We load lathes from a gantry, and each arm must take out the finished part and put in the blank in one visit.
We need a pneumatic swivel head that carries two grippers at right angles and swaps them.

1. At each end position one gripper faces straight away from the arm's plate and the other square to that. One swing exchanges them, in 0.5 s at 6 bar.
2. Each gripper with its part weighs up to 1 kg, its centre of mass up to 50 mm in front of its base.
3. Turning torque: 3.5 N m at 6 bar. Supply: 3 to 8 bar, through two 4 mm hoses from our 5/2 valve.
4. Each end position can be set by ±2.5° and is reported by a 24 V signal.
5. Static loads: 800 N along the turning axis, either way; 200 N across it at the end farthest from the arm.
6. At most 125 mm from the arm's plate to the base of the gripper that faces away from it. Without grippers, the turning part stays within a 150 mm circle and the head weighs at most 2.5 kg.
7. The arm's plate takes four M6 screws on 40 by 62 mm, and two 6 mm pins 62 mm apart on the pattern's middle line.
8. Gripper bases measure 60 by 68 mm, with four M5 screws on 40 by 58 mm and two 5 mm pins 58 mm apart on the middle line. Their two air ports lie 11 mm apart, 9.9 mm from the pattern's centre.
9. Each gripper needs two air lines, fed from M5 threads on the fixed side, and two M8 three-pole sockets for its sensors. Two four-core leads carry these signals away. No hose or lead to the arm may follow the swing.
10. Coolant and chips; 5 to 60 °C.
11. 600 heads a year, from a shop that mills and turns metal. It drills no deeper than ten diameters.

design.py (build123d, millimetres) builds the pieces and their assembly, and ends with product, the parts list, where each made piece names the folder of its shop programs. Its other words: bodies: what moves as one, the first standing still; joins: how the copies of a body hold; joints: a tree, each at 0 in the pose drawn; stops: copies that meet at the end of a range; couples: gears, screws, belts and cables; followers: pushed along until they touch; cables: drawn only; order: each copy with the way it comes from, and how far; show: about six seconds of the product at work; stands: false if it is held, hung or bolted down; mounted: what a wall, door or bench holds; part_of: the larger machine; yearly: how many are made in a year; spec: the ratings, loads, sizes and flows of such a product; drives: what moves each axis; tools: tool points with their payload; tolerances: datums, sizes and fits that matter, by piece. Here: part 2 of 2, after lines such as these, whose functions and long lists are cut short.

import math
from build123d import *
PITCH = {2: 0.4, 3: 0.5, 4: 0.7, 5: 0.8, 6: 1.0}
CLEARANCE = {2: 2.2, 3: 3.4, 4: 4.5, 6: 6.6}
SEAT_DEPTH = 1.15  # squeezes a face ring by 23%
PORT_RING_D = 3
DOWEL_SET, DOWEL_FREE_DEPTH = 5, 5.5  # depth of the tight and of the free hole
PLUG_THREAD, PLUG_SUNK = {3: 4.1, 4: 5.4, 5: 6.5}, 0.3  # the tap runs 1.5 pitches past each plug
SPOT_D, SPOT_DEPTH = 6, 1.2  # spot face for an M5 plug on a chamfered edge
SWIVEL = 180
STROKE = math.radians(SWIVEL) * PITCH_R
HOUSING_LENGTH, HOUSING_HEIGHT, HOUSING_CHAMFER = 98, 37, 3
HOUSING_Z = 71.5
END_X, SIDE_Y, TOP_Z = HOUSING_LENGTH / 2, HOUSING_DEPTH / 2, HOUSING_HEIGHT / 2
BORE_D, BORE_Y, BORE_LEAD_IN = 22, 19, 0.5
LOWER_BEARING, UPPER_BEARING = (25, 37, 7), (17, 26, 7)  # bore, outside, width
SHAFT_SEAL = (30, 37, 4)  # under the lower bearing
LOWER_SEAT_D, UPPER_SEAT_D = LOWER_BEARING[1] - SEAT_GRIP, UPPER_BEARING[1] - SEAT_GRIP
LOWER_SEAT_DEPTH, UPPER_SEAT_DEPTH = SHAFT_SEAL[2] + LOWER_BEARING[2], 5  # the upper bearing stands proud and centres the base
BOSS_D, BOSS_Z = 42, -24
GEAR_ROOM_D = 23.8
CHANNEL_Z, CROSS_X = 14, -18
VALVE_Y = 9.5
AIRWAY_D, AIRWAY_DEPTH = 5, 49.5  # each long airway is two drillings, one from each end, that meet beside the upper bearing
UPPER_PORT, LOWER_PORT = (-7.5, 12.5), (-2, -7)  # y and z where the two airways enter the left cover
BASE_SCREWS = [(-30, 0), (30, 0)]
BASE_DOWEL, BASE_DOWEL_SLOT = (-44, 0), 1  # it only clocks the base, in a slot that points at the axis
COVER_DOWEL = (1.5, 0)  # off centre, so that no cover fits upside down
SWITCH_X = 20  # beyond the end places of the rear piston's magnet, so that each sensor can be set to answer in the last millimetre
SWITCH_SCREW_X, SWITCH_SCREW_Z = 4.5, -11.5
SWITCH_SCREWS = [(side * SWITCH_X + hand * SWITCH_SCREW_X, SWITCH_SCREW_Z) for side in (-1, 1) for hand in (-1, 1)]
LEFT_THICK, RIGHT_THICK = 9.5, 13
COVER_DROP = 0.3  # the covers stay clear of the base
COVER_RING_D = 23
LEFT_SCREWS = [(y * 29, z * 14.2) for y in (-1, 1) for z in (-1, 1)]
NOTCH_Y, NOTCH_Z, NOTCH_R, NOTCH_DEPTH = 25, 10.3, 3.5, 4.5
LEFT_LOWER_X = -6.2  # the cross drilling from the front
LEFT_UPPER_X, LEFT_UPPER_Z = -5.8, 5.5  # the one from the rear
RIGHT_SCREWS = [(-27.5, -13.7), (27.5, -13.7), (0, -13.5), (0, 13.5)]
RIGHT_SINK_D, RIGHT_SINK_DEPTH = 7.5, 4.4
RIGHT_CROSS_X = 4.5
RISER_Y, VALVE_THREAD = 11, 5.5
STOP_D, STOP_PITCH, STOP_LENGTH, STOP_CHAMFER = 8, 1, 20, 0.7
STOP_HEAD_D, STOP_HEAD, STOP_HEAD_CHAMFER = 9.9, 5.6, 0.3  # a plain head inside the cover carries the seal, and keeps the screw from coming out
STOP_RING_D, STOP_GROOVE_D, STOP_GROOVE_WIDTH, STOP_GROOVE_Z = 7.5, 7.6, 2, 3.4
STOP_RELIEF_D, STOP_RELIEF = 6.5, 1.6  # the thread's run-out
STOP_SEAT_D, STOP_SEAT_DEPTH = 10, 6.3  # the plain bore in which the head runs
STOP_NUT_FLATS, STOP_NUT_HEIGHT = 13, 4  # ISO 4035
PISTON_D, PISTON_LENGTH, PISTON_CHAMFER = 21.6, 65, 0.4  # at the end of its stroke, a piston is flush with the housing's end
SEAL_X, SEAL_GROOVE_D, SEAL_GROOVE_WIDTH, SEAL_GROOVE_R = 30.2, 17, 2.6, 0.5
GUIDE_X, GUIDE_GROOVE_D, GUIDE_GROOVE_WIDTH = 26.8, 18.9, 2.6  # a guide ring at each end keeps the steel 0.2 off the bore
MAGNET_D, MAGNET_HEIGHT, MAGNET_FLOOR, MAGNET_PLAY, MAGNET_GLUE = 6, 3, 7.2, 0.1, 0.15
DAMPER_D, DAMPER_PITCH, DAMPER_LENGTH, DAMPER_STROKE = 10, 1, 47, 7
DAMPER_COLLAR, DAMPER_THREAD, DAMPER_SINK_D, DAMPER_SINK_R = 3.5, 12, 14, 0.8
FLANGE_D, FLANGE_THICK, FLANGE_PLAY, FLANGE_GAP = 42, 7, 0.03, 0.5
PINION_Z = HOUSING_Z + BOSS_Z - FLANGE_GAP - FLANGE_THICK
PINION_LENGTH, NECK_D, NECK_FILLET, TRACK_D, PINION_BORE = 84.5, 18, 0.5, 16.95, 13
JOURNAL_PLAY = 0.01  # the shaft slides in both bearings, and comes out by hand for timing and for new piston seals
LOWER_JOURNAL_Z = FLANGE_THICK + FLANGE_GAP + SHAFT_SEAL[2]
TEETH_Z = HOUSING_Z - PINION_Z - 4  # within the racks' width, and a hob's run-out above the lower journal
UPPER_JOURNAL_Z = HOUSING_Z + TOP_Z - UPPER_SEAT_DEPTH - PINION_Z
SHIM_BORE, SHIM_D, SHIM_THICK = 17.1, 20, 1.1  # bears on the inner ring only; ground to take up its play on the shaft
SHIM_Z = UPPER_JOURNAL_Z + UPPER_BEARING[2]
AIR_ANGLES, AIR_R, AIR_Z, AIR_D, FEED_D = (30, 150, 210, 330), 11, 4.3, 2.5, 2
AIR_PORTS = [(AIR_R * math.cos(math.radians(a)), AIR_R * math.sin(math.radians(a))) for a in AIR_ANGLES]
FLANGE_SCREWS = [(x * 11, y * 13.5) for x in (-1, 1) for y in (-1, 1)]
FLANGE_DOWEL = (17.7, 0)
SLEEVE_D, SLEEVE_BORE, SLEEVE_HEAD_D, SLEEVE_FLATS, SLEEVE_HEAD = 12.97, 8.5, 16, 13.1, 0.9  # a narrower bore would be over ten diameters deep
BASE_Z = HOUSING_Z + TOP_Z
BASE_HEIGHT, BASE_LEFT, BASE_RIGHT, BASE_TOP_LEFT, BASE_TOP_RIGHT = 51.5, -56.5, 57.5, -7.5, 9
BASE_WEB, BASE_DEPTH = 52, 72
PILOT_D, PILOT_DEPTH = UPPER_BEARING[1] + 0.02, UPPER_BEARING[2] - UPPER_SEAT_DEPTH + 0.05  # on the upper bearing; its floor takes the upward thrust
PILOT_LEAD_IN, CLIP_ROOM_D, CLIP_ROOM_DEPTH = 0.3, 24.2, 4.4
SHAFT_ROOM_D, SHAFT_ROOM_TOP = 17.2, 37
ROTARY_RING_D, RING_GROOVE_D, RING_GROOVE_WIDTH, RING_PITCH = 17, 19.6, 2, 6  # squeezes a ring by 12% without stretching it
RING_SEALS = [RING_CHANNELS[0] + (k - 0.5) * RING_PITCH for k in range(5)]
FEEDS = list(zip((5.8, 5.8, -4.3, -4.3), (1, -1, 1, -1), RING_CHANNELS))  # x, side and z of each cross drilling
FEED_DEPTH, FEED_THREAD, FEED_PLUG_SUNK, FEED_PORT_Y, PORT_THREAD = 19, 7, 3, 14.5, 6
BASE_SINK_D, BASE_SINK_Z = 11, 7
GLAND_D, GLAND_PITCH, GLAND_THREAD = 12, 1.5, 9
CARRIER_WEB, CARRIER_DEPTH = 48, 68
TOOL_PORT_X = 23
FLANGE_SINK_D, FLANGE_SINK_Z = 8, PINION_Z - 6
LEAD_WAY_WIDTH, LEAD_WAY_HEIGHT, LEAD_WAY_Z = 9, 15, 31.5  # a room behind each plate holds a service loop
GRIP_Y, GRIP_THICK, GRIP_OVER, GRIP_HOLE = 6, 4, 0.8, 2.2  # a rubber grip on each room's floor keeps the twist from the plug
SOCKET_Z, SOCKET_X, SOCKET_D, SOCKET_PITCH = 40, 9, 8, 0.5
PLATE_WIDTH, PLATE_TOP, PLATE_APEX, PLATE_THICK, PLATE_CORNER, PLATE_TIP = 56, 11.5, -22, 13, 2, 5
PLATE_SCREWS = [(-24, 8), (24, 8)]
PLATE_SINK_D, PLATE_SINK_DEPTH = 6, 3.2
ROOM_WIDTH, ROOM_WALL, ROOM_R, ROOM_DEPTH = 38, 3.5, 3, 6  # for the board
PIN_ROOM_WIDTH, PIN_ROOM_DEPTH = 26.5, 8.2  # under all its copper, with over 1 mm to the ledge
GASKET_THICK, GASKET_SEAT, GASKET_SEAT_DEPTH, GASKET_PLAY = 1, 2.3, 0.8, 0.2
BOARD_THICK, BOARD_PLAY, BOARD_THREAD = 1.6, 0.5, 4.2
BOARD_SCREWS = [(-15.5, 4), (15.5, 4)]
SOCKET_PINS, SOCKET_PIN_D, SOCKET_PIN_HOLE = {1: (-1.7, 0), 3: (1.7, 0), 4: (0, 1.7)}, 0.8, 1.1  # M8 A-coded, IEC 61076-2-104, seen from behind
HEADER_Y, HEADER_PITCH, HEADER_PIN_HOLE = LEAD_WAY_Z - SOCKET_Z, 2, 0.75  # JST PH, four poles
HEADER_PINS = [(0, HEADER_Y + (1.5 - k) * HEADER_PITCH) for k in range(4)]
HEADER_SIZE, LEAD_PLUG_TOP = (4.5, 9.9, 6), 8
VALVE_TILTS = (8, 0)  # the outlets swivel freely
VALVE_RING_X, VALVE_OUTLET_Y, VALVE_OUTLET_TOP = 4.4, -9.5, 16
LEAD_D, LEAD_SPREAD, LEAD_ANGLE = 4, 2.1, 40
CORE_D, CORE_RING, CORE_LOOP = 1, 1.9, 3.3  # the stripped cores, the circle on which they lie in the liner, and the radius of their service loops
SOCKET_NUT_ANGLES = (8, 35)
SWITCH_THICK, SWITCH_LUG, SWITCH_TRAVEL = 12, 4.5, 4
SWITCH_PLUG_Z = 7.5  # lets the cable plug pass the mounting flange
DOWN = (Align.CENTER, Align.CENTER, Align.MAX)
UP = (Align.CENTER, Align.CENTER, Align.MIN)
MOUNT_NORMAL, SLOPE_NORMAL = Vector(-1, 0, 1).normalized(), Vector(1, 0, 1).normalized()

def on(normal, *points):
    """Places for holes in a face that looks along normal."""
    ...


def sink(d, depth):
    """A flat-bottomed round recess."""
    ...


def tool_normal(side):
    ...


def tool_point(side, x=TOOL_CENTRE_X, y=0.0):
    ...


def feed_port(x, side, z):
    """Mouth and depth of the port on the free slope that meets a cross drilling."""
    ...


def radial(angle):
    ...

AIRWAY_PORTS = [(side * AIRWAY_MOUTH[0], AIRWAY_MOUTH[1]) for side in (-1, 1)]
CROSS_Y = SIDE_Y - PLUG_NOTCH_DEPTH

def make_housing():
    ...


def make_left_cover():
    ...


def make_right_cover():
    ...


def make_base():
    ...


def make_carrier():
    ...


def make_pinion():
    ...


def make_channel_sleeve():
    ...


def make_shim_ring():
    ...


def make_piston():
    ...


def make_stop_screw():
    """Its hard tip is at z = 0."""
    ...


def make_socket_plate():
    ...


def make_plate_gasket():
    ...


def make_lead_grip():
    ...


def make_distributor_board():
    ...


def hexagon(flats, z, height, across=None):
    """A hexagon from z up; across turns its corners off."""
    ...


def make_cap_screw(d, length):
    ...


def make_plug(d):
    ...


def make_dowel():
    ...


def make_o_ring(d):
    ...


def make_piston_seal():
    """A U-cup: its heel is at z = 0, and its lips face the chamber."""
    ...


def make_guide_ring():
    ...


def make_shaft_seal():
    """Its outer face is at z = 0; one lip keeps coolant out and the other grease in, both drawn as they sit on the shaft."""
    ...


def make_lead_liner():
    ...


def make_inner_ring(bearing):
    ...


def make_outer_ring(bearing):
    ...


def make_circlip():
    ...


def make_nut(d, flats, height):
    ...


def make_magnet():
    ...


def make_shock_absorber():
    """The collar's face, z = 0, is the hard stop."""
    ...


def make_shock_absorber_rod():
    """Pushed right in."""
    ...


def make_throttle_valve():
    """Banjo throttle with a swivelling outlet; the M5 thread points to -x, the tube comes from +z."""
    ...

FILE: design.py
def make_release_ring():
    with BuildPart() as ring:
        with Locations((VALVE_RING_X, VALVE_OUTLET_Y, VALVE_OUTLET_TOP - 3)):
            Cylinder(3.2, 3.7, align=UP)
            Cylinder(3.7, 1, align=UP)
            with Locations((0, 0, 3.7)):
                Cylinder(4.9, 1.3, align=UP)
            Hole(2.05)
    return ring.part


def make_gland():
    with BuildPart() as gland:
        add(Rot(0, 0, 15) * hexagon(17, 0, 5.2, 18.7))
        Cylinder(GLAND_D / 2, 6, align=DOWN)
        Cylinder(7.4, 12, align=UP)
        Hole(4.3)
        with Locations((0, 0, 12)):
            sink(11.5, 6)
    return gland.part


def make_gland_nut():
    with BuildPart() as nut:
        with Locations((0, 0, 5.6)):
            Cylinder(8.45, 10.4, align=UP)
        fillet(nut.edges().sort_by(Axis.Z)[-1], 3)
        add(hexagon(17, 8, 4.5, 18.7))
        Hole(4.7)
        Cylinder(7.4, 12, align=UP, mode=Mode.SUBTRACT)
        Cylinder(5.75, 14.5, align=UP, mode=Mode.SUBTRACT)
    return nut.part


def make_gland_insert():
    with BuildPart() as insert:
        with Locations((0, 0, 6)):
            Cylinder(5.75, 8.5, align=UP)
        with PolarLocations(LEAD_SPREAD, 2, LEAD_ANGLE):
            Hole(LEAD_D / 2, 20)
    return insert.part


def make_socket():
    """M8 socket, screwed into the plate at z = 0."""
    with BuildPart() as shell:
        with Locations((0, 0, 2.6)):
            Cylinder(4.8, 7.4, align=UP)
        chamfer(shell.edges().sort_by(Axis.Z)[-1], 0.3)
        with Locations((0, 0, 2.6)):
            Cylinder(SOCKET_D / 2, 7.4, align=DOWN)
        Hole(2.9)
        with Locations((0, 0, 10)):
            sink(6.9, 6.5)  # the M8 x 1 coupling thread, drawn at its core
    return shell.part


def make_socket_insert():
    with BuildPart() as insert:
        with Locations((0, 0, 3.5)):
            Cylinder(2.9, 9.5, align=DOWN)
            Cylinder(3.45, 0.5, align=UP)
            Cylinder(2.7, 6, align=UP)
        with Locations(*SOCKET_PINS.values()):
            Hole(0.6)
    return insert.part


def make_socket_contacts():
    with BuildPart() as contacts:
        with Locations(*[(*p, 8) for p in SOCKET_PINS.values()]):
            Cylinder(0.6, 14, align=DOWN)
            Cylinder(SOCKET_PIN_D / 2, 18, align=DOWN)
            sink(1, 5)
    return contacts.part


def make_lead_header():
    """On the board's top face, z = 0."""
    with BuildPart() as header:
        with Locations((0, HEADER_Y, 0)):
            Box(*HEADER_SIZE, align=UP)
        with Locations((0, HEADER_Y, 1.5)):
            Box(3.5, 8.9, 5, align=UP, mode=Mode.SUBTRACT)
        with Locations(*HEADER_PINS):
            Cylinder(0.25, 3.2, align=DOWN)
    return header.part


def make_lead_plug():
    with BuildPart() as plug:
        with Locations((0, HEADER_Y, 1.5)):
            Box(3.5, 8.9, LEAD_PLUG_TOP - 1.5, align=UP)
        with Locations((0, HEADER_Y, LEAD_PLUG_TOP)):
            Box(4.5, 9.8, 1.2, align=DOWN)
    return plug.part


def make_switch():
    """Magnetic end-position sensor with its own M8 plug, which points up; slots let it be set along the stroke."""
    with BuildPart() as switch:
        with BuildSketch():
            with Locations((0, -4.75)):
                RectangleRounded(20, 21.5, 2)
            with Locations((-SWITCH_SCREW_X, SWITCH_SCREW_Z), (SWITCH_SCREW_X, SWITCH_SCREW_Z)):
                SlotCenterToCenter(SWITCH_TRAVEL, CLEARANCE[3], mode=Mode.SUBTRACT)
        extrude(amount=SWITCH_THICK)
        with Locations((0, SWITCH_SCREW_Z - 1.5, SWITCH_LUG)):
            Box(20, 10, SWITCH_THICK, align=UP, mode=Mode.SUBTRACT)
        with on((0, 1, 0), (0, 14, SWITCH_PLUG_Z)):
            Cylinder(4, 8, align=DOWN)
            sink(5.8, 6.5)
            with Locations(*SOCKET_PINS.values()):
                Cylinder(0.5, 6.5, align=DOWN)
    return switch.part


# ---- Places, with the rear piston on its stop
def facing(normal, point):
    return Plane(Vector(point), z_dir=normal).location


HOUSING, BASE, PINION = Pos(0, 0, HOUSING_Z), Pos(0, 0, BASE_Z), Pos(0, 0, PINION_Z)
LEFT_COVER, RIGHT_COVER = HOUSING * Pos(-END_X, 0, 0), HOUSING * Pos(END_X, 0, 0)
PISTONS = [HOUSING * Pos(-STROKE / 2, -BORE_Y, 0), HOUSING * Pos(STROKE / 2, BORE_Y, 0) * Rot(180, 0, 0)]
DAMPERS = [piston * facing((1, 0, 0), (PISTON_LENGTH / 2, 0, 0)) for piston in PISTONS]
STOPS = [HOUSING * facing((1, 0, 0), ((STROKE + PISTON_LENGTH) / 2, side * BORE_Y, 0)) for side in (-1, 1)]
PLATES = [Rot(0, 0, turn) * Pos(0, -CARRIER_WEB / 2, SOCKET_Z) * Rot(90, 0, 0) for turn in (0, 180)]
BOARDS = [plate * Pos(0, 0, ROOM_DEPTH) * Rot(0, 180, 0) for plate in PLATES]
SOCKETS = [plate * Pos(side * SOCKET_X, 0, PLATE_THICK) for plate in PLATES for side in (-1, 1)]
VALVES = [RIGHT_COVER * Pos(RIGHT_THICK, side * VALVE_Y, CHANNEL_Z) * Rot(-tilt, 0, 0) for side, tilt in zip((-1, 1), VALVE_TILTS)]
GLAND = BASE * Pos(0, 0, BASE_HEIGHT)
RING_SUNK = SEAT_DEPTH / 2
PORT_RINGS = [LEFT_COVER * facing((1, 0, 0), (-RING_SUNK, *LOWER_PORT)),
              HOUSING * Pos(CROSS_X, LOWER_PORT[0], TOP_Z - RING_SUNK),
              *[PINION * Pos(*p, -RING_SUNK) for p in AIR_PORTS]]
LARGE_PLUGS = [*[HOUSING * facing((0, side, 0), (x, side * y, CHANNEL_Z)) for x, y in ((CROSS_X, CROSS_Y), (END_X + RIGHT_CROSS_X, SIDE_Y - SPOT_DEPTH)) for side in (-1, 1)],
               LEFT_COVER * facing((0, 1, 0), (LEFT_UPPER_X, SIDE_Y - PLUG_SUNK, LEFT_UPPER_Z))]
MEDIUM_PLUGS = [LEFT_COVER * facing((0, -1, 0), (LEFT_LOWER_X, -SIDE_Y, LOWER_PORT[1])),
                LEFT_COVER * Pos(LEFT_UPPER_X, UPPER_PORT[0], TOP_Z - COVER_DROP),
                *[RIGHT_COVER * facing((0, 0, -1), (RIGHT_CROSS_X, side * RISER_Y, PLUG_SUNK - TOP_Z)) for side in (-1, 1)]]
SMALL_PLUGS = [*[BASE * facing((0, side, 0), (x, side * (BASE_WEB / 2 - FEED_PLUG_SUNK), z)) for x, side, z in FEEDS],
               *[PINION * facing(radial(a), radial(a) * (FLANGE_D / 2 - PLUG_SUNK) + (0, 0, AIR_Z)) for a in AIR_ANGLES]]
DOWELS = [HOUSING * Pos(*BASE_DOWEL, TOP_Z - DOWEL_SET),
          *[HOUSING * facing((end, 0, 0), (end * (END_X - DOWEL_SET), *COVER_DOWEL)) for end in (-1, 1)],
          PINION * Pos(*FLANGE_DOWEL, -DOWEL_SET)]

if __name__ == "__main__":
    piston, stop, plate, gasket, board = make_piston(), make_stop_screw(), make_socket_plate(), make_plate_gasket(), make_distributor_board()
    m2x5, m3x10, m3x16, m4x12, m4x16, m6x20 = (make_cap_screw(*size) for size in ((2, 5), (3, 10), (3, 16), (4, 12), (4, 16), (6, 20)))
    small_plug, medium_plug, large_plug, dowel, magnet = make_plug(3), make_plug(4), make_plug(5), make_dowel(), make_magnet()
    port_ring, airway_ring, cover_ring, stop_ring, rotary_ring = (make_o_ring(d) for d in (PORT_RING_D, AIRWAY_D, COVER_RING_D, STOP_RING_D, ROTARY_RING_D))
    piston_seal, guide_ring = make_piston_seal(), make_guide_ring()
    damper, rod, valve, release_ring, switch = make_shock_absorber(), make_shock_absorber_rod(), make_throttle_valve(), make_release_ring(), make_switch()
    socket, insert, contacts, header, lead_plug = make_socket(), make_socket_insert(), make_socket_contacts(), make_lead_header(), make_lead_plug()
    lock_nut, socket_nut, grip = make_nut(STOP_D, STOP_NUT_FLATS, STOP_NUT_HEIGHT), make_nut(SOCKET_D, 10, 2.2), make_lead_grip()
    assembly = Compound(children=[
        HOUSING * make_housing(),  # Housing-1
        LEFT_COVER * make_left_cover(),  # Left cover-1
        RIGHT_COVER * make_right_cover(),  # Right cover-1
        BASE * make_base(),  # Base-1
        Location() * make_carrier(),  # Carrier-1
        PINION * make_pinion(),  # Pinion-1
        PINION * make_channel_sleeve(),  # Channel sleeve-1
        PINION * make_lead_liner(),  # Lead liner-1
        *[place * piston for place in PISTONS],  # Rack piston
        *[place * Pos(side * GUIDE_X, 0, 0) * Rot(0, 90, 0) * guide_ring for place in PISTONS for side in (-1, 1)],  # Guide ring
        *[place * facing((side, 0, 0), (side * (SEAL_X - SEAL_GROOVE_WIDTH / 2), 0, 0)) * piston_seal for place in PISTONS for side in (-1, 1)],  # Piston seal
        *[place * facing((0, -1, 0), (0, -MAGNET_FLOOR, 0)) * magnet for place in PISTONS],  # Magnet
        *[place * damper for place in DAMPERS],  # Shock absorber
        *[place * Pos(0, 0, out) * rod for place, out in zip(DAMPERS, (DAMPER_STROKE, 0))],  # Shock absorber rod
        *[place * stop for place in STOPS],  # Stop screw
        *[place * Pos(0, 0, STOP_GROOVE_Z) * stop_ring for place in STOPS],  # Stop screw seal
        *[RIGHT_COVER * Pos(RIGHT_THICK, side * BORE_Y, 0) * Rot(0, 90, 0) * Rot(0, 0, 90) * lock_nut for side in (-1, 1)],  # Lock nut
        HOUSING * Pos(0, 0, BOSS_Z) * make_shaft_seal(),  # Shaft seal-1
        PINION * Pos(0, 0, LOWER_JOURNAL_Z) * make_inner_ring(LOWER_BEARING),  # Lower bearing inner ring-1
        PINION * Pos(0, 0, LOWER_JOURNAL_Z) * make_outer_ring(LOWER_BEARING),  # Lower bearing outer ring-1
        PINION * Pos(0, 0, UPPER_JOURNAL_Z) * make_inner_ring(UPPER_BEARING),  # Upper bearing inner ring-1
        PINION * Pos(0, 0, UPPER_JOURNAL_Z) * make_outer_ring(UPPER_BEARING),  # Upper bearing outer ring-1
        PINION * Pos(0, 0, SHIM_Z) * make_shim_ring(),  # Shim ring-1
        PINION * Pos(0, 0, SHIM_Z + SHIM_THICK) * make_circlip(),  # Circlip-1
        *[BASE * Pos(0, 0, z) * rotary_ring for z in RING_SEALS],  # Rotary seal
        *[HOUSING * facing((1, 0, 0), (end * (END_X + RING_SUNK), side * BORE_Y, 0)) * cover_ring for end in (-1, 1) for side in (-1, 1)],  # Cover seal
        *[HOUSING * facing((1, 0, 0), (end * (END_X - RING_SUNK), *p)) * airway_ring for end in (-1, 1) for p in AIRWAY_PORTS],  # Airway seal
        *[place * port_ring for place in PORT_RINGS],  # Port seal
        *[place * large_plug for place in LARGE_PLUGS],  # Channel plug M5
        *[place * medium_plug for place in MEDIUM_PLUGS],  # Channel plug M4
        *[place * small_plug for place in SMALL_PLUGS],  # Channel plug M3
        *[place * dowel for place in DOWELS],  # Dowel
        *[LEFT_COVER * facing((-1, 0, 0), (NOTCH_DEPTH - LEFT_THICK, *p)) * m4x12 for p in LEFT_SCREWS],  # Left cover screw
        *[RIGHT_COVER * facing((1, 0, 0), (RIGHT_THICK - RIGHT_SINK_DEPTH, *p)) * m4x16 for p in RIGHT_SCREWS],  # Right cover screw
        *[BASE * Pos(*p, BASE_SINK_Z) * m6x20 for p in BASE_SCREWS],  # Base screw
        *[facing((0, 0, -1), (*p, FLANGE_SINK_Z)) * m4x12 for p in FLANGE_SCREWS],  # Carrier screw
        *[place * valve for place in VALVES],  # Throttle valve
        *[place * release_ring for place in VALVES],  # Release ring
        GLAND * make_gland(),  # Gland-1
        GLAND * make_gland_nut(),  # Gland nut-1
        GLAND * make_gland_insert(),  # Gland insert-1
        *[place * plate for place in PLATES],  # Socket plate
        *[place * Pos(0, 0, (GASKET_SEAT_DEPTH - GASKET_THICK) / 2) * gasket for place in PLATES],  # Plate gasket
        *[place * Pos(*p, PLATE_THICK - PLATE_SINK_DEPTH) * m3x16 for place in PLATES for p in PLATE_SCREWS],  # Plate screw
        *[place * socket for place in SOCKETS],  # Sensor socket
        *[place * Rot(0, 0, turn) * socket_nut for place, turn in zip(SOCKETS, 2 * SOCKET_NUT_ANGLES)],  # Socket nut
        *[place * insert for place in SOCKETS],  # Socket insert
        *[place * contacts for place in SOCKETS],  # Socket contacts
        *[place * board for place in BOARDS],  # Distributor board
        *[place * Pos(*p, BOARD_THICK) * m2x5 for place in BOARDS for p in BOARD_SCREWS],  # Board screw
        *[place * Pos(0, 0, BOARD_THICK) * header for place in BOARDS],  # Lead header
        *[place * Pos(0, 0, BOARD_THICK) * lead_plug for place in BOARDS],  # Lead plug
        *[Rot(0, 0, turn) * Pos(0, -GRIP_Y, LEAD_WAY_Z) * Rot(90, 0, 0) * grip for turn in (0, 180)],  # Lead grip
        *[HOUSING * Pos(side * SWITCH_X, SIDE_Y, 0) * Rot(90, 180, 0) * switch for side in (-1, 1)],  # Proximity sensor
        *[HOUSING * facing((0, 1, 0), (x, SIDE_Y + SWITCH_LUG, z)) * m3x10 for x, z in SWITCH_SCREWS],  # Sensor screw
    ])


# ---- The product
def copies(name, *numbers):
    return [f"{name}-{n}" for n in numbers]


def xyz(place, *point):
    return [round(v, 2) for v in (place * Pos(*point)).position]


def put(names, way, travel):
    return {"put": names, "from": [round(v, 4) for v in Vector(way)], "travel": travel}


def thread(male, d, pitch, start, end):
    return {"male": male, "d": d, "pitch": pitch, "from": list(start), "to": list(end)}


def made(folder, material, finish, **more):
    return {"folder": folder, "material": material, "finish": finish, **more}


def bought(name, material, finish, grams, **more):
    return {"bought": name, "material": material, "finish": finish, "grams": grams, **more}


def jacket_end(side):
    """Where a lead's jacket ends, in the gland's body."""
    return radial(LEAD_ANGLE) * LEAD_SPREAD * side + (0, 0, BASE_Z + BASE_HEIGHT + 3)


def waypoint(body, point, heading):
    return [body, [round(v, 2) for v in Vector(point)], [round(v, 3) for v in Vector(heading).normalized()]]


def lead(side, outside):
    """From its jacket's end through the gland and out along the given points."""
    points = [jacket_end(side) + (0, 0, 13), *map(Vector, outside)]
    way = [waypoint("frame", point, ABOVE) for point in (jacket_end(side), points[0])]
    way += [waypoint("frame", points[k], points[min(k + 1, len(points) - 1)] - points[k - 1]) for k in range(1, len(points))]
    return {"d": LEAD_D, "finish": "black rubber", "through": way}


def lead_core(side, k):
    """From its crimp round a service loop, through the grip and up the liner into its jacket. The cores are still twisted by 40 degrees at mid swing."""
    pin = Vector(0, side * (CARRIER_WEB / 2 + ROOM_DEPTH - BOARD_THICK - LEAD_PLUG_TOP), SOCKET_Z + HEADER_PINS[k][1])
    inward, across = Vector(0, -side, 0), Vector(0, 0, math.copysign(1, LEAD_WAY_Z - pin.Z))
    lane, angle = Vector((k - 1.5) * CORE_D, 0, 0), 90 * side + (k - 1.5) * 45
    middle = Vector(0, (pin.Y + side * (GRIP_Y + GRIP_THICK)) / 2, pin.Z) + across * CORE_LOOP
    loop = [waypoint("carrier", middle + lane * share + place * CORE_LOOP, heading)
            for share, place, heading in ((0.6, inward, across), (1.2, across, -inward), (1.2, -inward, -across))]
    grip = Vector((k % 2 - 0.5) * CORE_D, 0, LEAD_WAY_Z - across.Z * CORE_D / 2)
    top = radial(LEAD_ANGLE + 90 * (1 + side) + (k - 1.5) * 45)
    way = [waypoint("carrier", pin, inward), waypoint("carrier", middle - across * CORE_LOOP, inward), *loop,
           *[waypoint("carrier", grip + (0, side * y, 0), inward) for y in (GRIP_Y + GRIP_THICK, GRIP_Y)],
           waypoint("carrier", radial(angle) * CORE_RING + (0, 0, LEAD_WAY_Z + 6), ABOVE),
           waypoint("frame", top * CORE_RING + (0, 0, BASE_Z + SHAFT_ROOM_TOP + 2), ABOVE),
           waypoint("frame", jacket_end(-side) + radial(LEAD_ANGLE + 90 * (1 + side) + (k - 1.5) * 90) * 0.7, ABOVE)]
    return {"d": CORE_D, "finish": CORE_COLOURS[k], "through": way}


def piston_steps(k):
    """The second seal goes on at the far end, with the piston pushed through, so that no lip meets the pinion's window."""
    pair = (2 * k - 1, 2 * k)
    return [{"group": f"piston {k}", "steps": [
                {"put": [f"Rack piston-{k}"]},
                put([f"Shock absorber-{k}", f"Shock absorber rod-{k}"], RIGHT, 50),
                put([f"Magnet-{k}"], (0, 2 * k - 3, 0), 10),
                put([f"Guide ring-{pair[0]}"], LEFT, 10), put([f"Guide ring-{pair[1]}"], RIGHT, 18),
                put([f"Piston seal-{pair[0]}"], LEFT, 10)]},
            put([f"@piston {k}"], LEFT, 110),
            put([f"Piston seal-{pair[1]}"], RIGHT, 40)]


def stop_group(k):
    return {"group": f"stop {k}", "steps": [{"put": [f"Stop screw-{k}"]}, put([f"Stop screw seal-{k}"], LEFT, 6)]}


def plate_group(k):
    out, inward, pair = (0, 2 * k - 3, 0), (0, 3 - 2 * k, 0), (2 * k - 1, 2 * k)
    return [{"group": f"board {k}", "steps": [{"put": [f"Distributor board-{k}"]}, put([f"Lead header-{k}"], inward, 10)]},
            {"group": f"plate {k}", "steps": [
                {"put": [f"Socket plate-{k}"]},
                *[put([f"{name}-{n}" for name in SOCKET_PARTS], out, 15) for n in pair],
                put([f"@board {k}"], inward, 15),
                put(copies("Board screw", *pair), inward, 15),
                put([f"Lead plug-{k}"], inward, 10),
                put([f"Plate gasket-{k}"], inward, 10)]},
            put([f"Lead grip-{k}"], out, 30),
            put([f"@plate {k}"], out, 25),
            put(copies("Plate screw", *pair), out, 20)]


def piston_body(k):
    return [f"Rack piston-{k}", f"Magnet-{k}", f"Shock absorber-{k}", *copies("Guide ring", 2 * k - 1, 2 * k), *copies("Piston seal", 2 * k - 1, 2 * k)]


def air(start, end):
    return {"of": "air", "bar": 8, "in": start, "out": end, "bore": 2}


ALUMINIUM, GEAR_STEEL, SLEEVE_STEEL = "aluminium 6061-T6", "case-hardening steel 16MnCr5", "mild steel S235"
SOCKET_PARTS = ("Sensor socket", "Socket nut", "Socket insert", "Socket contacts")
SOCKET_NAME = "circular connector M8 A, 3 pins, female, panel, with lock nut and board pins, 60 V, 3 A"
DAMPER_NAME = "hydraulic shock absorber M10 x 1, 47 long, 7 mm stroke, 6 J, with stop collar and return spring, for pressure chambers to 10 bar"
LOWER_BEARING_NAME = "deep groove ball bearing 6805-2RS, 25 x 37 x 7, C0 2.6 kN"
UPPER_BEARING_NAME = "double-row angular contact ball bearing 3803-2RS, 17 x 26 x 7, C0 2.1 kN"
CORE_COLOURS = ("brown plastic", "white plastic", "blue plastic", "black plastic")  # 24 V, signal 2, 0 V, signal 1
VALVE_NAME = "one-way throttle valve M5, exhaust, swivelling push-in outlet for 4 mm tube, 10 bar"
GLAND_NAME = "brass cable gland M12 x 1.5, enlarged body, spanner 17, insert for two 4 mm cables, IP68"
HEADER_NAME = "wire-to-board connector JST PH, 4 poles, keyed, 100 V, 2 A"
FRONT_LEAD = [(2, -10, 170), (11, -15, 183), (29, -22, 199), (47, -30, 210), (67, -40, 214), (86, -50, 214), (109, -65, 206), (127, -80, 192), (137, -92, 175), (140, -100, 158), (137, -104, 144)]
REAR_LEAD = [(5, 4, 171), (15, 8, 186), (27, 12, 201), (43, 18, 220), (58, 24, 231), (70, 30, 234), (88, 38, 229), (107, 46, 214), (119, 52, 188), (123, 56, 168), (123, 58, 154)]
PLUGGED = {5: 2 * ["Housing-1"] + 2 * ["Right cover-1"] + ["Left cover-1"], 4: 2 * ["Left cover-1"] + 2 * ["Right cover-1"], 3: 4 * ["Base-1"] + 4 * ["Pinion-1"]}
RACK_RATIO = STROKE / SWIVEL
FRONT, REAR, LEFT, RIGHT, ABOVE, BELOW = (0, -1, 0), (0, 1, 0), (-1, 0, 0), (1, 0, 0), (0, 0, 1), (0, 0, -1)

product = {
    "name": "Pneumatic swivel head for two grippers",
    "yearly": 600,
    "part_of": "gantry loader",
    "stands": False,
    "mounted": ["Base-1"],
    "pieces": {
        "Housing": made("housing", ALUMINIUM, "#a0a085 anodised aluminium"),
        "Left cover": made("left_cover", ALUMINIUM, "#8c8e74 anodised aluminium"),
        "Right cover": made("right_cover", ALUMINIUM, "#8c8e74 anodised aluminium",
                            threads=[thread(False, STOP_D, STOP_PITCH, (STOP_SEAT_DEPTH, side * BORE_Y, 0), (RIGHT_THICK, side * BORE_Y, 0)) for side in (-1, 1)]),
        "Base": made("base", ALUMINIUM, "#7d846b anodised aluminium"),
        "Carrier": made("carrier", ALUMINIUM, "#b0a891 anodised aluminium"),
        "Pinion": made("pinion", GEAR_STEEL, "steel"),
        "Channel sleeve": made("channel_sleeve", SLEEVE_STEEL, "steel"),
        "Shim ring": made("shim_ring", "alloy steel 42CrMo4", "steel"),
        "Rack piston": made("rack_piston", GEAR_STEEL, "steel"),
        "Stop screw": made("stop_screw", "alloy steel 42CrMo4", "#6a625c steel", threads=[thread(True, STOP_D, STOP_PITCH, (0, 0, STOP_HEAD + STOP_RELIEF), (0, 0, STOP_LENGTH))]),
        "Socket plate": made("socket_plate", ALUMINIUM, "#26292c anodised aluminium",
                             threads=[thread(False, SOCKET_D, SOCKET_PITCH, (side * SOCKET_X, 0, PIN_ROOM_DEPTH), (side * SOCKET_X, 0, PLATE_THICK)) for side in (-1, 1)]),
        "Plate gasket": made("plate_gasket", "rubber NBR", "black rubber"),
        "Lead grip": made("lead_grip", "rubber NBR", "black rubber"),
        "Distributor board": made("distributor_board", "FR4", "green plastic"),
        "Lower bearing inner ring": bought(LOWER_BEARING_NAME, "bearing steel 100Cr6", "steel", 8),
        "Lower bearing outer ring": bought(LOWER_BEARING_NAME, "bearing steel 100Cr6", "steel", 14),
        "Upper bearing inner ring": bought(UPPER_BEARING_NAME, "bearing steel 100Cr6", "steel", 4),
        "Upper bearing outer ring": bought(UPPER_BEARING_NAME, "bearing steel 100Cr6", "steel", 7),
        "Shaft seal": bought("rotary shaft seal 30 x 37 x 4, two lips, no spring, NBR", "rubber NBR", "black rubber", 2),
        "Circlip": bought("shaft circlip DIN 471 17 x 1, groove 16.2 x 1.1", "spring steel", "blackened steel", 0.8, flexible=True),
        "Piston seal": bought("pneumatic piston lip seal 22 x 17 x 2.2, U-cup, NBR, 10 bar", "rubber NBR", "black rubber", 0.3),
        "Guide ring": bought("piston guide ring 22 x 18.9 x 2.5, split, acetal", "acetal (POM)", "white plastic", 0.35, flexible=True),
        "Lead liner": bought("PTFE tube 8 x 6, cut to length", "PTFE", "white plastic", 4),
        "Rotary seal": {"bought": "ORING 17x1.5", "material": "rubber NBR"},
        "Cover seal": {"bought": "ORING 23x1.5", "material": "rubber NBR"},
        "Port seal": {"bought": "ORING 3x1.5", "material": "rubber NBR"},
        "Stop screw seal": {"bought": "ORING 7.5x1.5", "material": "rubber NBR"},
        "Airway seal": {"bought": "ORING 5x1.5", "material": "rubber NBR"},
        "Magnet": {"bought": "MAGNET 6x3"},
        "Shock absorber": bought(DAMPER_NAME, "steel", "blackened steel", 20, threads=[thread(True, DAMPER_D, DAMPER_PITCH, (0, 0, -DAMPER_COLLAR), (0, 0, -DAMPER_COLLAR - DAMPER_THREAD))]),
        "Shock absorber rod": bought(DAMPER_NAME, "steel", "chrome", 1.5),
        "Lock nut": {"bought": "ISO4035 M8x1", "finish": "zinc steel"},
        **{f"Channel plug M{d}": {"bought": f"ISO4026 M{d}x{d}", "finish": finish} for d, finish in ((5, "zinc steel"), (4, "zinc steel"), (3, "blackened steel"))},
        "Dowel": {"bought": "ISO2338 4x10"},
        "Left cover screw": {"bought": "ISO4762 M4x12", "finish": "blackened steel"},
        "Right cover screw": {"bought": "ISO4762 M4x16", "finish": "blackened steel"},
        "Base screw": {"bought": "ISO4762 M6x20", "finish": "blackened steel"},
        "Carrier screw": {"bought": "ISO4762 M4x12", "finish": "blackened steel"},
        "Plate screw": {"bought": "ISO4762 M3x16", "finish": "stainless steel"},
        "Sensor screw": {"bought": "ISO4762 M3x10", "finish": "stainless steel"},
        "Board screw": {"bought": "ISO4762 M2x5", "finish": "stainless steel"},
        "Throttle valve": bought(VALVE_NAME, "brass", "nickel", 13, threads=[thread(True, 5, PITCH[5], (0, 0, 0), (-4, 0, 0))]),
        "Release ring": bought(VALVE_NAME, "acetal (POM)", "#a4aab0 plastic", 0.2),
        "Gland": bought(GLAND_NAME, "brass", "nickel", 12, threads=[thread(True, GLAND_D, GLAND_PITCH, (0, 0, 0), (0, 0, -6))]),
        "Gland nut": bought(GLAND_NAME, "brass", "nickel", 7),
        "Gland insert": bought(GLAND_NAME, "rubber NBR", "black rubber", 0.8),
        "Sensor socket": bought(SOCKET_NAME, "brass", "nickel", 3.6, threads=[thread(True, SOCKET_D, SOCKET_PITCH, (0, 0, 2.6), (0, 0, -4.8))]),
        "Socket nut": bought(SOCKET_NAME, "brass", "nickel", 0.7, threads=[thread(False, SOCKET_D, SOCKET_PITCH, (0, 0, 0), (0, 0, 2.2))]),
        "Socket insert": bought(SOCKET_NAME, "PA6", "black plastic", 0.4),
        "Socket contacts": bought(SOCKET_NAME, "brass", "gold", 0.3),
        "Lead header": bought(HEADER_NAME + ", header B4B-PH-K", "PA6", "white plastic", 0.3),
        "Lead plug": bought(HEADER_NAME + ", plug PHR-4", "PA6", "white plastic", 0.2),
        "Proximity sensor": bought("magnetic proximity sensor 24 V PNP 100 mA with M8 plug", "PA6", "black plastic", 7),
    },
    "bodies": {
        "frame": [],
        "carrier": ["Carrier-1", "Pinion-1", "Channel sleeve-1", "Lead liner-1", "Lower bearing inner ring-1", "Upper bearing inner ring-1", "Shim ring-1", "Circlip-1", "Dowel-4",
                    *copies("Port seal", 3, 4, 5, 6), *copies("Channel plug M3", 5, 6, 7, 8),
                    *[c for name in ("Carrier screw", "Plate screw", "Board screw", *SOCKET_PARTS) for c in copies(name, 1, 2, 3, 4)],
                    *[c for name in ("Socket plate", "Plate gasket", "Distributor board", "Lead header", "Lead plug", "Lead grip") for c in copies(name, 1, 2)]],
        "front piston": piston_body(1),
        "rear piston": piston_body(2),
        "front damper rod": ["Shock absorber rod-1"],
        "rear damper rod": ["Shock absorber rod-2"],
    },
    "joins": [
        ["Channel sleeve-1", "Pinion-1", "braze"],  # with copper; each channel is tested for leaks at 12 bar before hardening
        *[[ring, "Housing-1", "press"] for ring in ("Lower bearing outer ring-1", "Upper bearing outer ring-1", "Shaft seal-1")],
        *[[dowel, "Housing-1", "press"] for dowel in copies("Dowel", 1, 2, 3)],
        ["Dowel-4", "Carrier-1", "press"],
        *[[f"Magnet-{k}", f"Rack piston-{k}", "glue"] for k in (1, 2)],
        *[[f"Channel plug M{d}-{k + 1}", host, "glue"] for d, hosts in PLUGGED.items() for k, host in enumerate(hosts)],  # anaerobic thread sealant
        *[[f"Lead grip-{k}", "Carrier-1", "press"] for k in (1, 2)],
        *[[f"Lead header-{k}", f"Distributor board-{k}", "solder"] for k in (1, 2)],
        *[[f"Lead plug-{k}", f"Lead header-{k}", "press"] for k in (1, 2)],  # held by its friction lock, and pulled off by hand
        *[[f"Socket insert-{n}", f"Sensor socket-{n}", "press"] for n in (1, 2, 3, 4)],  # sold as one unit
        *[[f"Socket contacts-{n}", f"Distributor board-{(n + 1) // 2}", "solder"] for n in (1, 2, 3, 4)],
    ],
    "joints": [
        {"name": "swivel", "type": "hinge", "on": "frame", "moves": "carrier", "at": [0, 0, HOUSING_Z], "axis": [0, 0, 1], "range": [0, SWIVEL]},
        {"name": "front piston", "type": "slide", "on": "frame", "moves": "front piston", "at": xyz(PISTONS[0], 0, 0, 0), "axis": [1, 0, 0], "range": [0, STROKE]},
        {"name": "rear piston", "type": "slide", "on": "frame", "moves": "rear piston", "at": xyz(PISTONS[1], 0, 0, 0), "axis": [1, 0, 0], "range": [-STROKE, 0]},
        {"name": "front damper", "type": "slide", "on": "front piston", "moves": "front damper rod", "at": xyz(DAMPERS[0], 0, 0, 0), "axis": [1, 0, 0], "range": [-DAMPER_STROKE, 0]},
        {"name": "rear damper", "type": "slide", "on": "rear piston", "moves": "rear damper rod", "at": xyz(DAMPERS[1], 0, 0, 0), "axis": [1, 0, 0], "range": [0, DAMPER_STROKE]},
    ],
    "couples": [
        {"follows": "swivel", "drive": "front piston", "ratio": 1 / RACK_RATIO, "between": ["Pinion-1", "Rack piston-1"]},
        {"follows": "rear piston", "drive": "swivel", "ratio": -RACK_RATIO, "between": ["Rack piston-2", "Pinion-1"]},
    ],
    "followers": [
        {"joint": "front damper", "between": ["Shock absorber rod-1", "Stop screw-1"], "toward": 1},
        {"joint": "rear damper", "between": ["Shock absorber rod-2", "Stop screw-2"], "toward": 1},
    ],
    "stops": [
        {"joint": "front piston", "at": 0, "between": ["Shock absorber-2", "Stop screw-2"]},
        {"joint": "front piston", "at": STROKE, "between": ["Shock absorber-1", "Stop screw-1"]},
    ],
    # At 6 bar each 22 mm piston pushes with 228 N. Its two lip seals drag about 20 N, its share of the rotary and shaft seals 17, and teeth and guide
    # rings take 7%, which leaves 177. On the pinion's 10.5 mm the pair gives 3.7 N m, rated 3.5, and 4.8 at peak; 66 mm/s is 360 degrees a second.
    # There is no brake: only the air holds the end positions.
    "drives": [{"joint": "front piston", "by": ["Housing-1", "Rack piston-1"], "rated": 2 * 167, "peak": 2 * 228, "speed": 66, "brake": False}],

    "tools": [{"on": "Carrier-1", "at": list(tool_point(side)), "payload_kg": 1} for side in (-1, 1)],
    # Air, 3 to 8 bar from the host's 5/2 valve: the front throttle feeds the front right and rear left chambers, the rear throttle the other two.
    # Each proximity sensor takes 24 V, 100 mA from the host by its own M8 plug.
    # Stop circuit, guard and the valve that vents the pistons' air are the host's: the carrier's corners pass 0.5 mm under the housing, and would shear a finger.
    "cables": [lead(-1, FRONT_LEAD), lead(1, REAR_LEAD), *[lead_core(side, k) for side in (-1, 1) for k in range(4)]],
    # All cap screws outside the socket plates, and both shock absorbers, go in with medium thread lock. The housing is warmed to 80 C for the bearings.
    # The edges of the pinion's window are rounded by hand first, since one guide ring of each piston passes them on its way in.
    # Timing: the front piston is set flush with the housing's left end and the rear one with its right end, each with its slot upright;
    # the pinion then slides in with its dowel hole toward the mark. One tooth wrong shows as 3 mm at a piston's end.
    # Each lead's cores come down from the gland and through their grip before they get their plug; the steps leave the leads out
    "order": [
        {"group": "brazed shaft", "steps": [{"put": ["Pinion-1"]}, put(["Channel sleeve-1"], BELOW, 90)]},
        {"group": "shaft", "steps": [{"put": ["@brazed shaft"]}, *[put([f"Channel plug M3-{5 + k}"], radial(a), 8) for k, a in enumerate(AIR_ANGLES)]]},
        {"put": ["Housing-1"]},
        put(["Lower bearing inner ring-1", "Lower bearing outer ring-1"], BELOW, 15),
        put(["Upper bearing inner ring-1", "Upper bearing outer ring-1"], ABOVE, 10),
        put(["Shaft seal-1"], BELOW, 8),
        put(["Channel plug M5-1"], FRONT, 10), put(["Channel plug M5-2"], REAR, 10),
        put(["Dowel-1"], ABOVE, 10), put(["Dowel-2"], LEFT, 10), put(["Dowel-3"], RIGHT, 10),
        *piston_steps(1), *piston_steps(2),
        put(["@shaft"], BELOW, 80),
        put(["Shim ring-1"], ABOVE, 40), put(["Circlip-1"], ABOVE, 40),
        {"group": "left end", "steps": [
            {"put": ["Left cover-1"]},
            put(["Channel plug M5-5"], REAR, 10), put(["Channel plug M4-1"], FRONT, 10), put(["Channel plug M4-2"], ABOVE, 10),
            put([*copies("Cover seal", 1, 2), "Port seal-1"], RIGHT, 5)]},
        put(copies("Airway seal", 1, 2), LEFT, 5), put(["@left end"], LEFT, 15), put(copies("Left cover screw", 1, 2, 3, 4), LEFT, 20),
        stop_group(1), stop_group(2),
        {"group": "right end", "steps": [
            {"put": ["Right cover-1"]},
            put(["Channel plug M5-3"], FRONT, 10), put(["Channel plug M5-4"], REAR, 10), put(copies("Channel plug M4", 3, 4), BELOW, 10),
            put(["@stop 1"], LEFT, 22), put(["@stop 2"], LEFT, 22), put(copies("Cover seal", 3, 4), LEFT, 5)]},
        put(copies("Airway seal", 3, 4), RIGHT, 5), put(["@right end"], RIGHT, 15), put(copies("Right cover screw", 1, 2, 3, 4), RIGHT, 25),
        put(copies("Lock nut", 1, 2), RIGHT, 12),
        put(["Port seal-2"], ABOVE, 5),
        {"group": "base", "steps": [
            {"put": ["Base-1"]},
            put(copies("Channel plug M3", 1, 3), REAR, 12), put(copies("Channel plug M3", 2, 4), FRONT, 12),
            *[put([f"Rotary seal-{n}"], BELOW, 35) for n in (5, 4, 3, 2, 1)]]},
        put(["@base"], ABOVE, 45), put(copies("Base screw", 1, 2), ABOVE, 45),
        put(["Lead liner-1"], BELOW, 90),
        {"group": "carrier", "steps": [{"put": ["Carrier-1"]}, put(["Dowel-4", *copies("Port seal", 3, 4, 5, 6)], ABOVE, 20)]},
        put(["@carrier"], BELOW, 20), put(copies("Carrier screw", 1, 2, 3, 4), BELOW, 50),
        *plate_group(1), *plate_group(2),
        put(["Gland-1", "Gland nut-1", "Gland insert-1"], ABOVE, 12),
        put(["Throttle valve-2", "Release ring-2"], RIGHT, 12), put(["Throttle valve-1", "Release ring-1"], RIGHT, 25),
        put(copies("Proximity sensor", 1, 2), REAR, 10), put(copies("Sensor screw", 1, 2, 3, 4), REAR, 20),
    ],
    "show": [
        {"move": {"front piston": STROKE}, "seconds": 1.4}, {"move": {"front piston": STROKE}, "seconds": 0.6},
        {"move": {"front piston": 0}, "seconds": 1.4}, {"move": {"front piston": 0}, "seconds": 0.6},
        {"move": {"front piston": STROKE}, "seconds": 0.8}, {"move": {"front piston": STROKE}, "seconds": 0.4},
        {"move": {"front piston": 0}, "seconds": 0.8},
    ],
    "tolerances": {
        "Housing": {"general": "ISO 2768-mK", "datums": [[0, SIDE_Y - 2 * HOUSING_CHAMFER, TOP_Z], [0, 0, BOSS_Z + LOWER_SEAT_DEPTH / 2], [*BASE_DOWEL, TOP_Z - DOWEL_SET / 2]],
                    "features": [{"at": [0, 0, TOP_Z - UPPER_SEAT_DEPTH / 2], "size": "JS6", "position": 0.02, "ra": 0.8},
                                 {"at": [(GEAR_ROOM_D + UPPER_SEAT_D) / 4, 0, TOP_Z - UPPER_SEAT_DEPTH], "place": 0.02},
                                 {"at": [0, 0, BOSS_Z + LOWER_SEAT_DEPTH / 2], "size": "JS6", "ra": 0.8},
                                 *[{"at": [END_X / 2, side * BORE_Y, 0], "size": "H8", "position": 0.04, "ra": 0.4} for side in (-1, 1)]]},
        "Base": {"general": "ISO 2768-mK", "datums": [[0, BASE_WEB / 2 - 3, 0], [0, 0, PILOT_DEPTH / 2]],
                 "features": [{"at": [0, 0, PILOT_DEPTH / 2], "size": "JS7"},
                              {"at": [(CLIP_ROOM_D + PILOT_D) / 4, 0, PILOT_DEPTH], "place": 0.02},
                              {"at": [0, 0, SHAFT_ROOM_TOP - 2], "size": "H8", "position": 0.03},
                              *[{"at": [RING_GROOVE_D / 2, 0, z], "size": "H9", "position": 0.03} for z in RING_SEALS]]},
        "Pinion": {"general": "ISO 2768-mK",
                   "features": [*[{"at": [(size[0] - JOURNAL_PLAY) / 2, 0, z + size[2] / 2], "size": "js5", "ra": 0.4} for size, z in ((LOWER_BEARING, LOWER_JOURNAL_Z), (UPPER_BEARING, UPPER_JOURNAL_Z))],
                                {"at": [SHAFT_SEAL[0] / 2, 0, FLANGE_THICK + 2], "size": "h7", "ra": 0.4},
                                {"at": [TRACK_D / 2, 0, BASE_Z + RING_SEALS[0] - PINION_Z], "size": "h7", "ra": 0.2},
                                {"at": [0, PINION_BORE / 2, TEETH_Z], "size": "H9"}]},
        "Channel sleeve": {"general": "ISO 2768-mK", "features": [{"at": [0, SLEEVE_D / 2, TEETH_Z], "size": "js7"}]},
        "Rack piston": {"general": "ISO 2768-mK", "features": [{"at": [side * GUIDE_X, -GUIDE_GROOVE_D / 2, 0], "size": "h7"} for side in (-1, 1)]},
    },
    "spec": {
        "grams": 2000,
        "volts": 24,
        "celsius": [5, 60],
        "ambient": 60,
        "work": [{"drive": "front piston", "by": "fluid", "out": "swivel", "travel": SWIVEL, "newtons": 3500, "rated": 2 * 228}],
        "loads": [{"on": "Carrier-1", "newtons": 800, "way": [0, 0, -1], "at": [0, 0, 0]},
                  {"on": "Carrier-1", "newtons": 800, "way": [0, 0, 1], "at": [0, 0, 0]},
                  {"on": "Carrier-1", "newtons": 200, "way": [0, 1, 0], "at": [0, 0, 0]},  # 11 N m of tilt at the lower bearing
                  {"joint": "swivel", "newton_metres": 5}, {"in": "Housing-1", "bar": 8}],
        "mates": [["Base-1", "M6"], ["Base-1", "M5"], ["Carrier-1", "M5"]],
        "flows": [
            air(xyz(VALVES[0], VALVE_RING_X, VALVE_OUTLET_Y, 10), [1 - END_X, BORE_Y, HOUSING_Z]),
            air(xyz(VALVES[1], VALVE_RING_X, VALVE_OUTLET_Y, 10), xyz(PISTONS[0], 1 - PISTON_LENGTH / 2, 0, 0)),
            *[air(xyz(BASE, *(feed_port(*feed)[0] - SLOPE_NORMAL * 3)), xyz(Location(), *(tool_point(math.copysign(1, x), TOOL_PORT_X, y) - tool_normal(math.copysign(1, x)) * 3)))
              for feed, (x, y) in zip(FEEDS, AIR_PORTS)],
        ],
    },
}
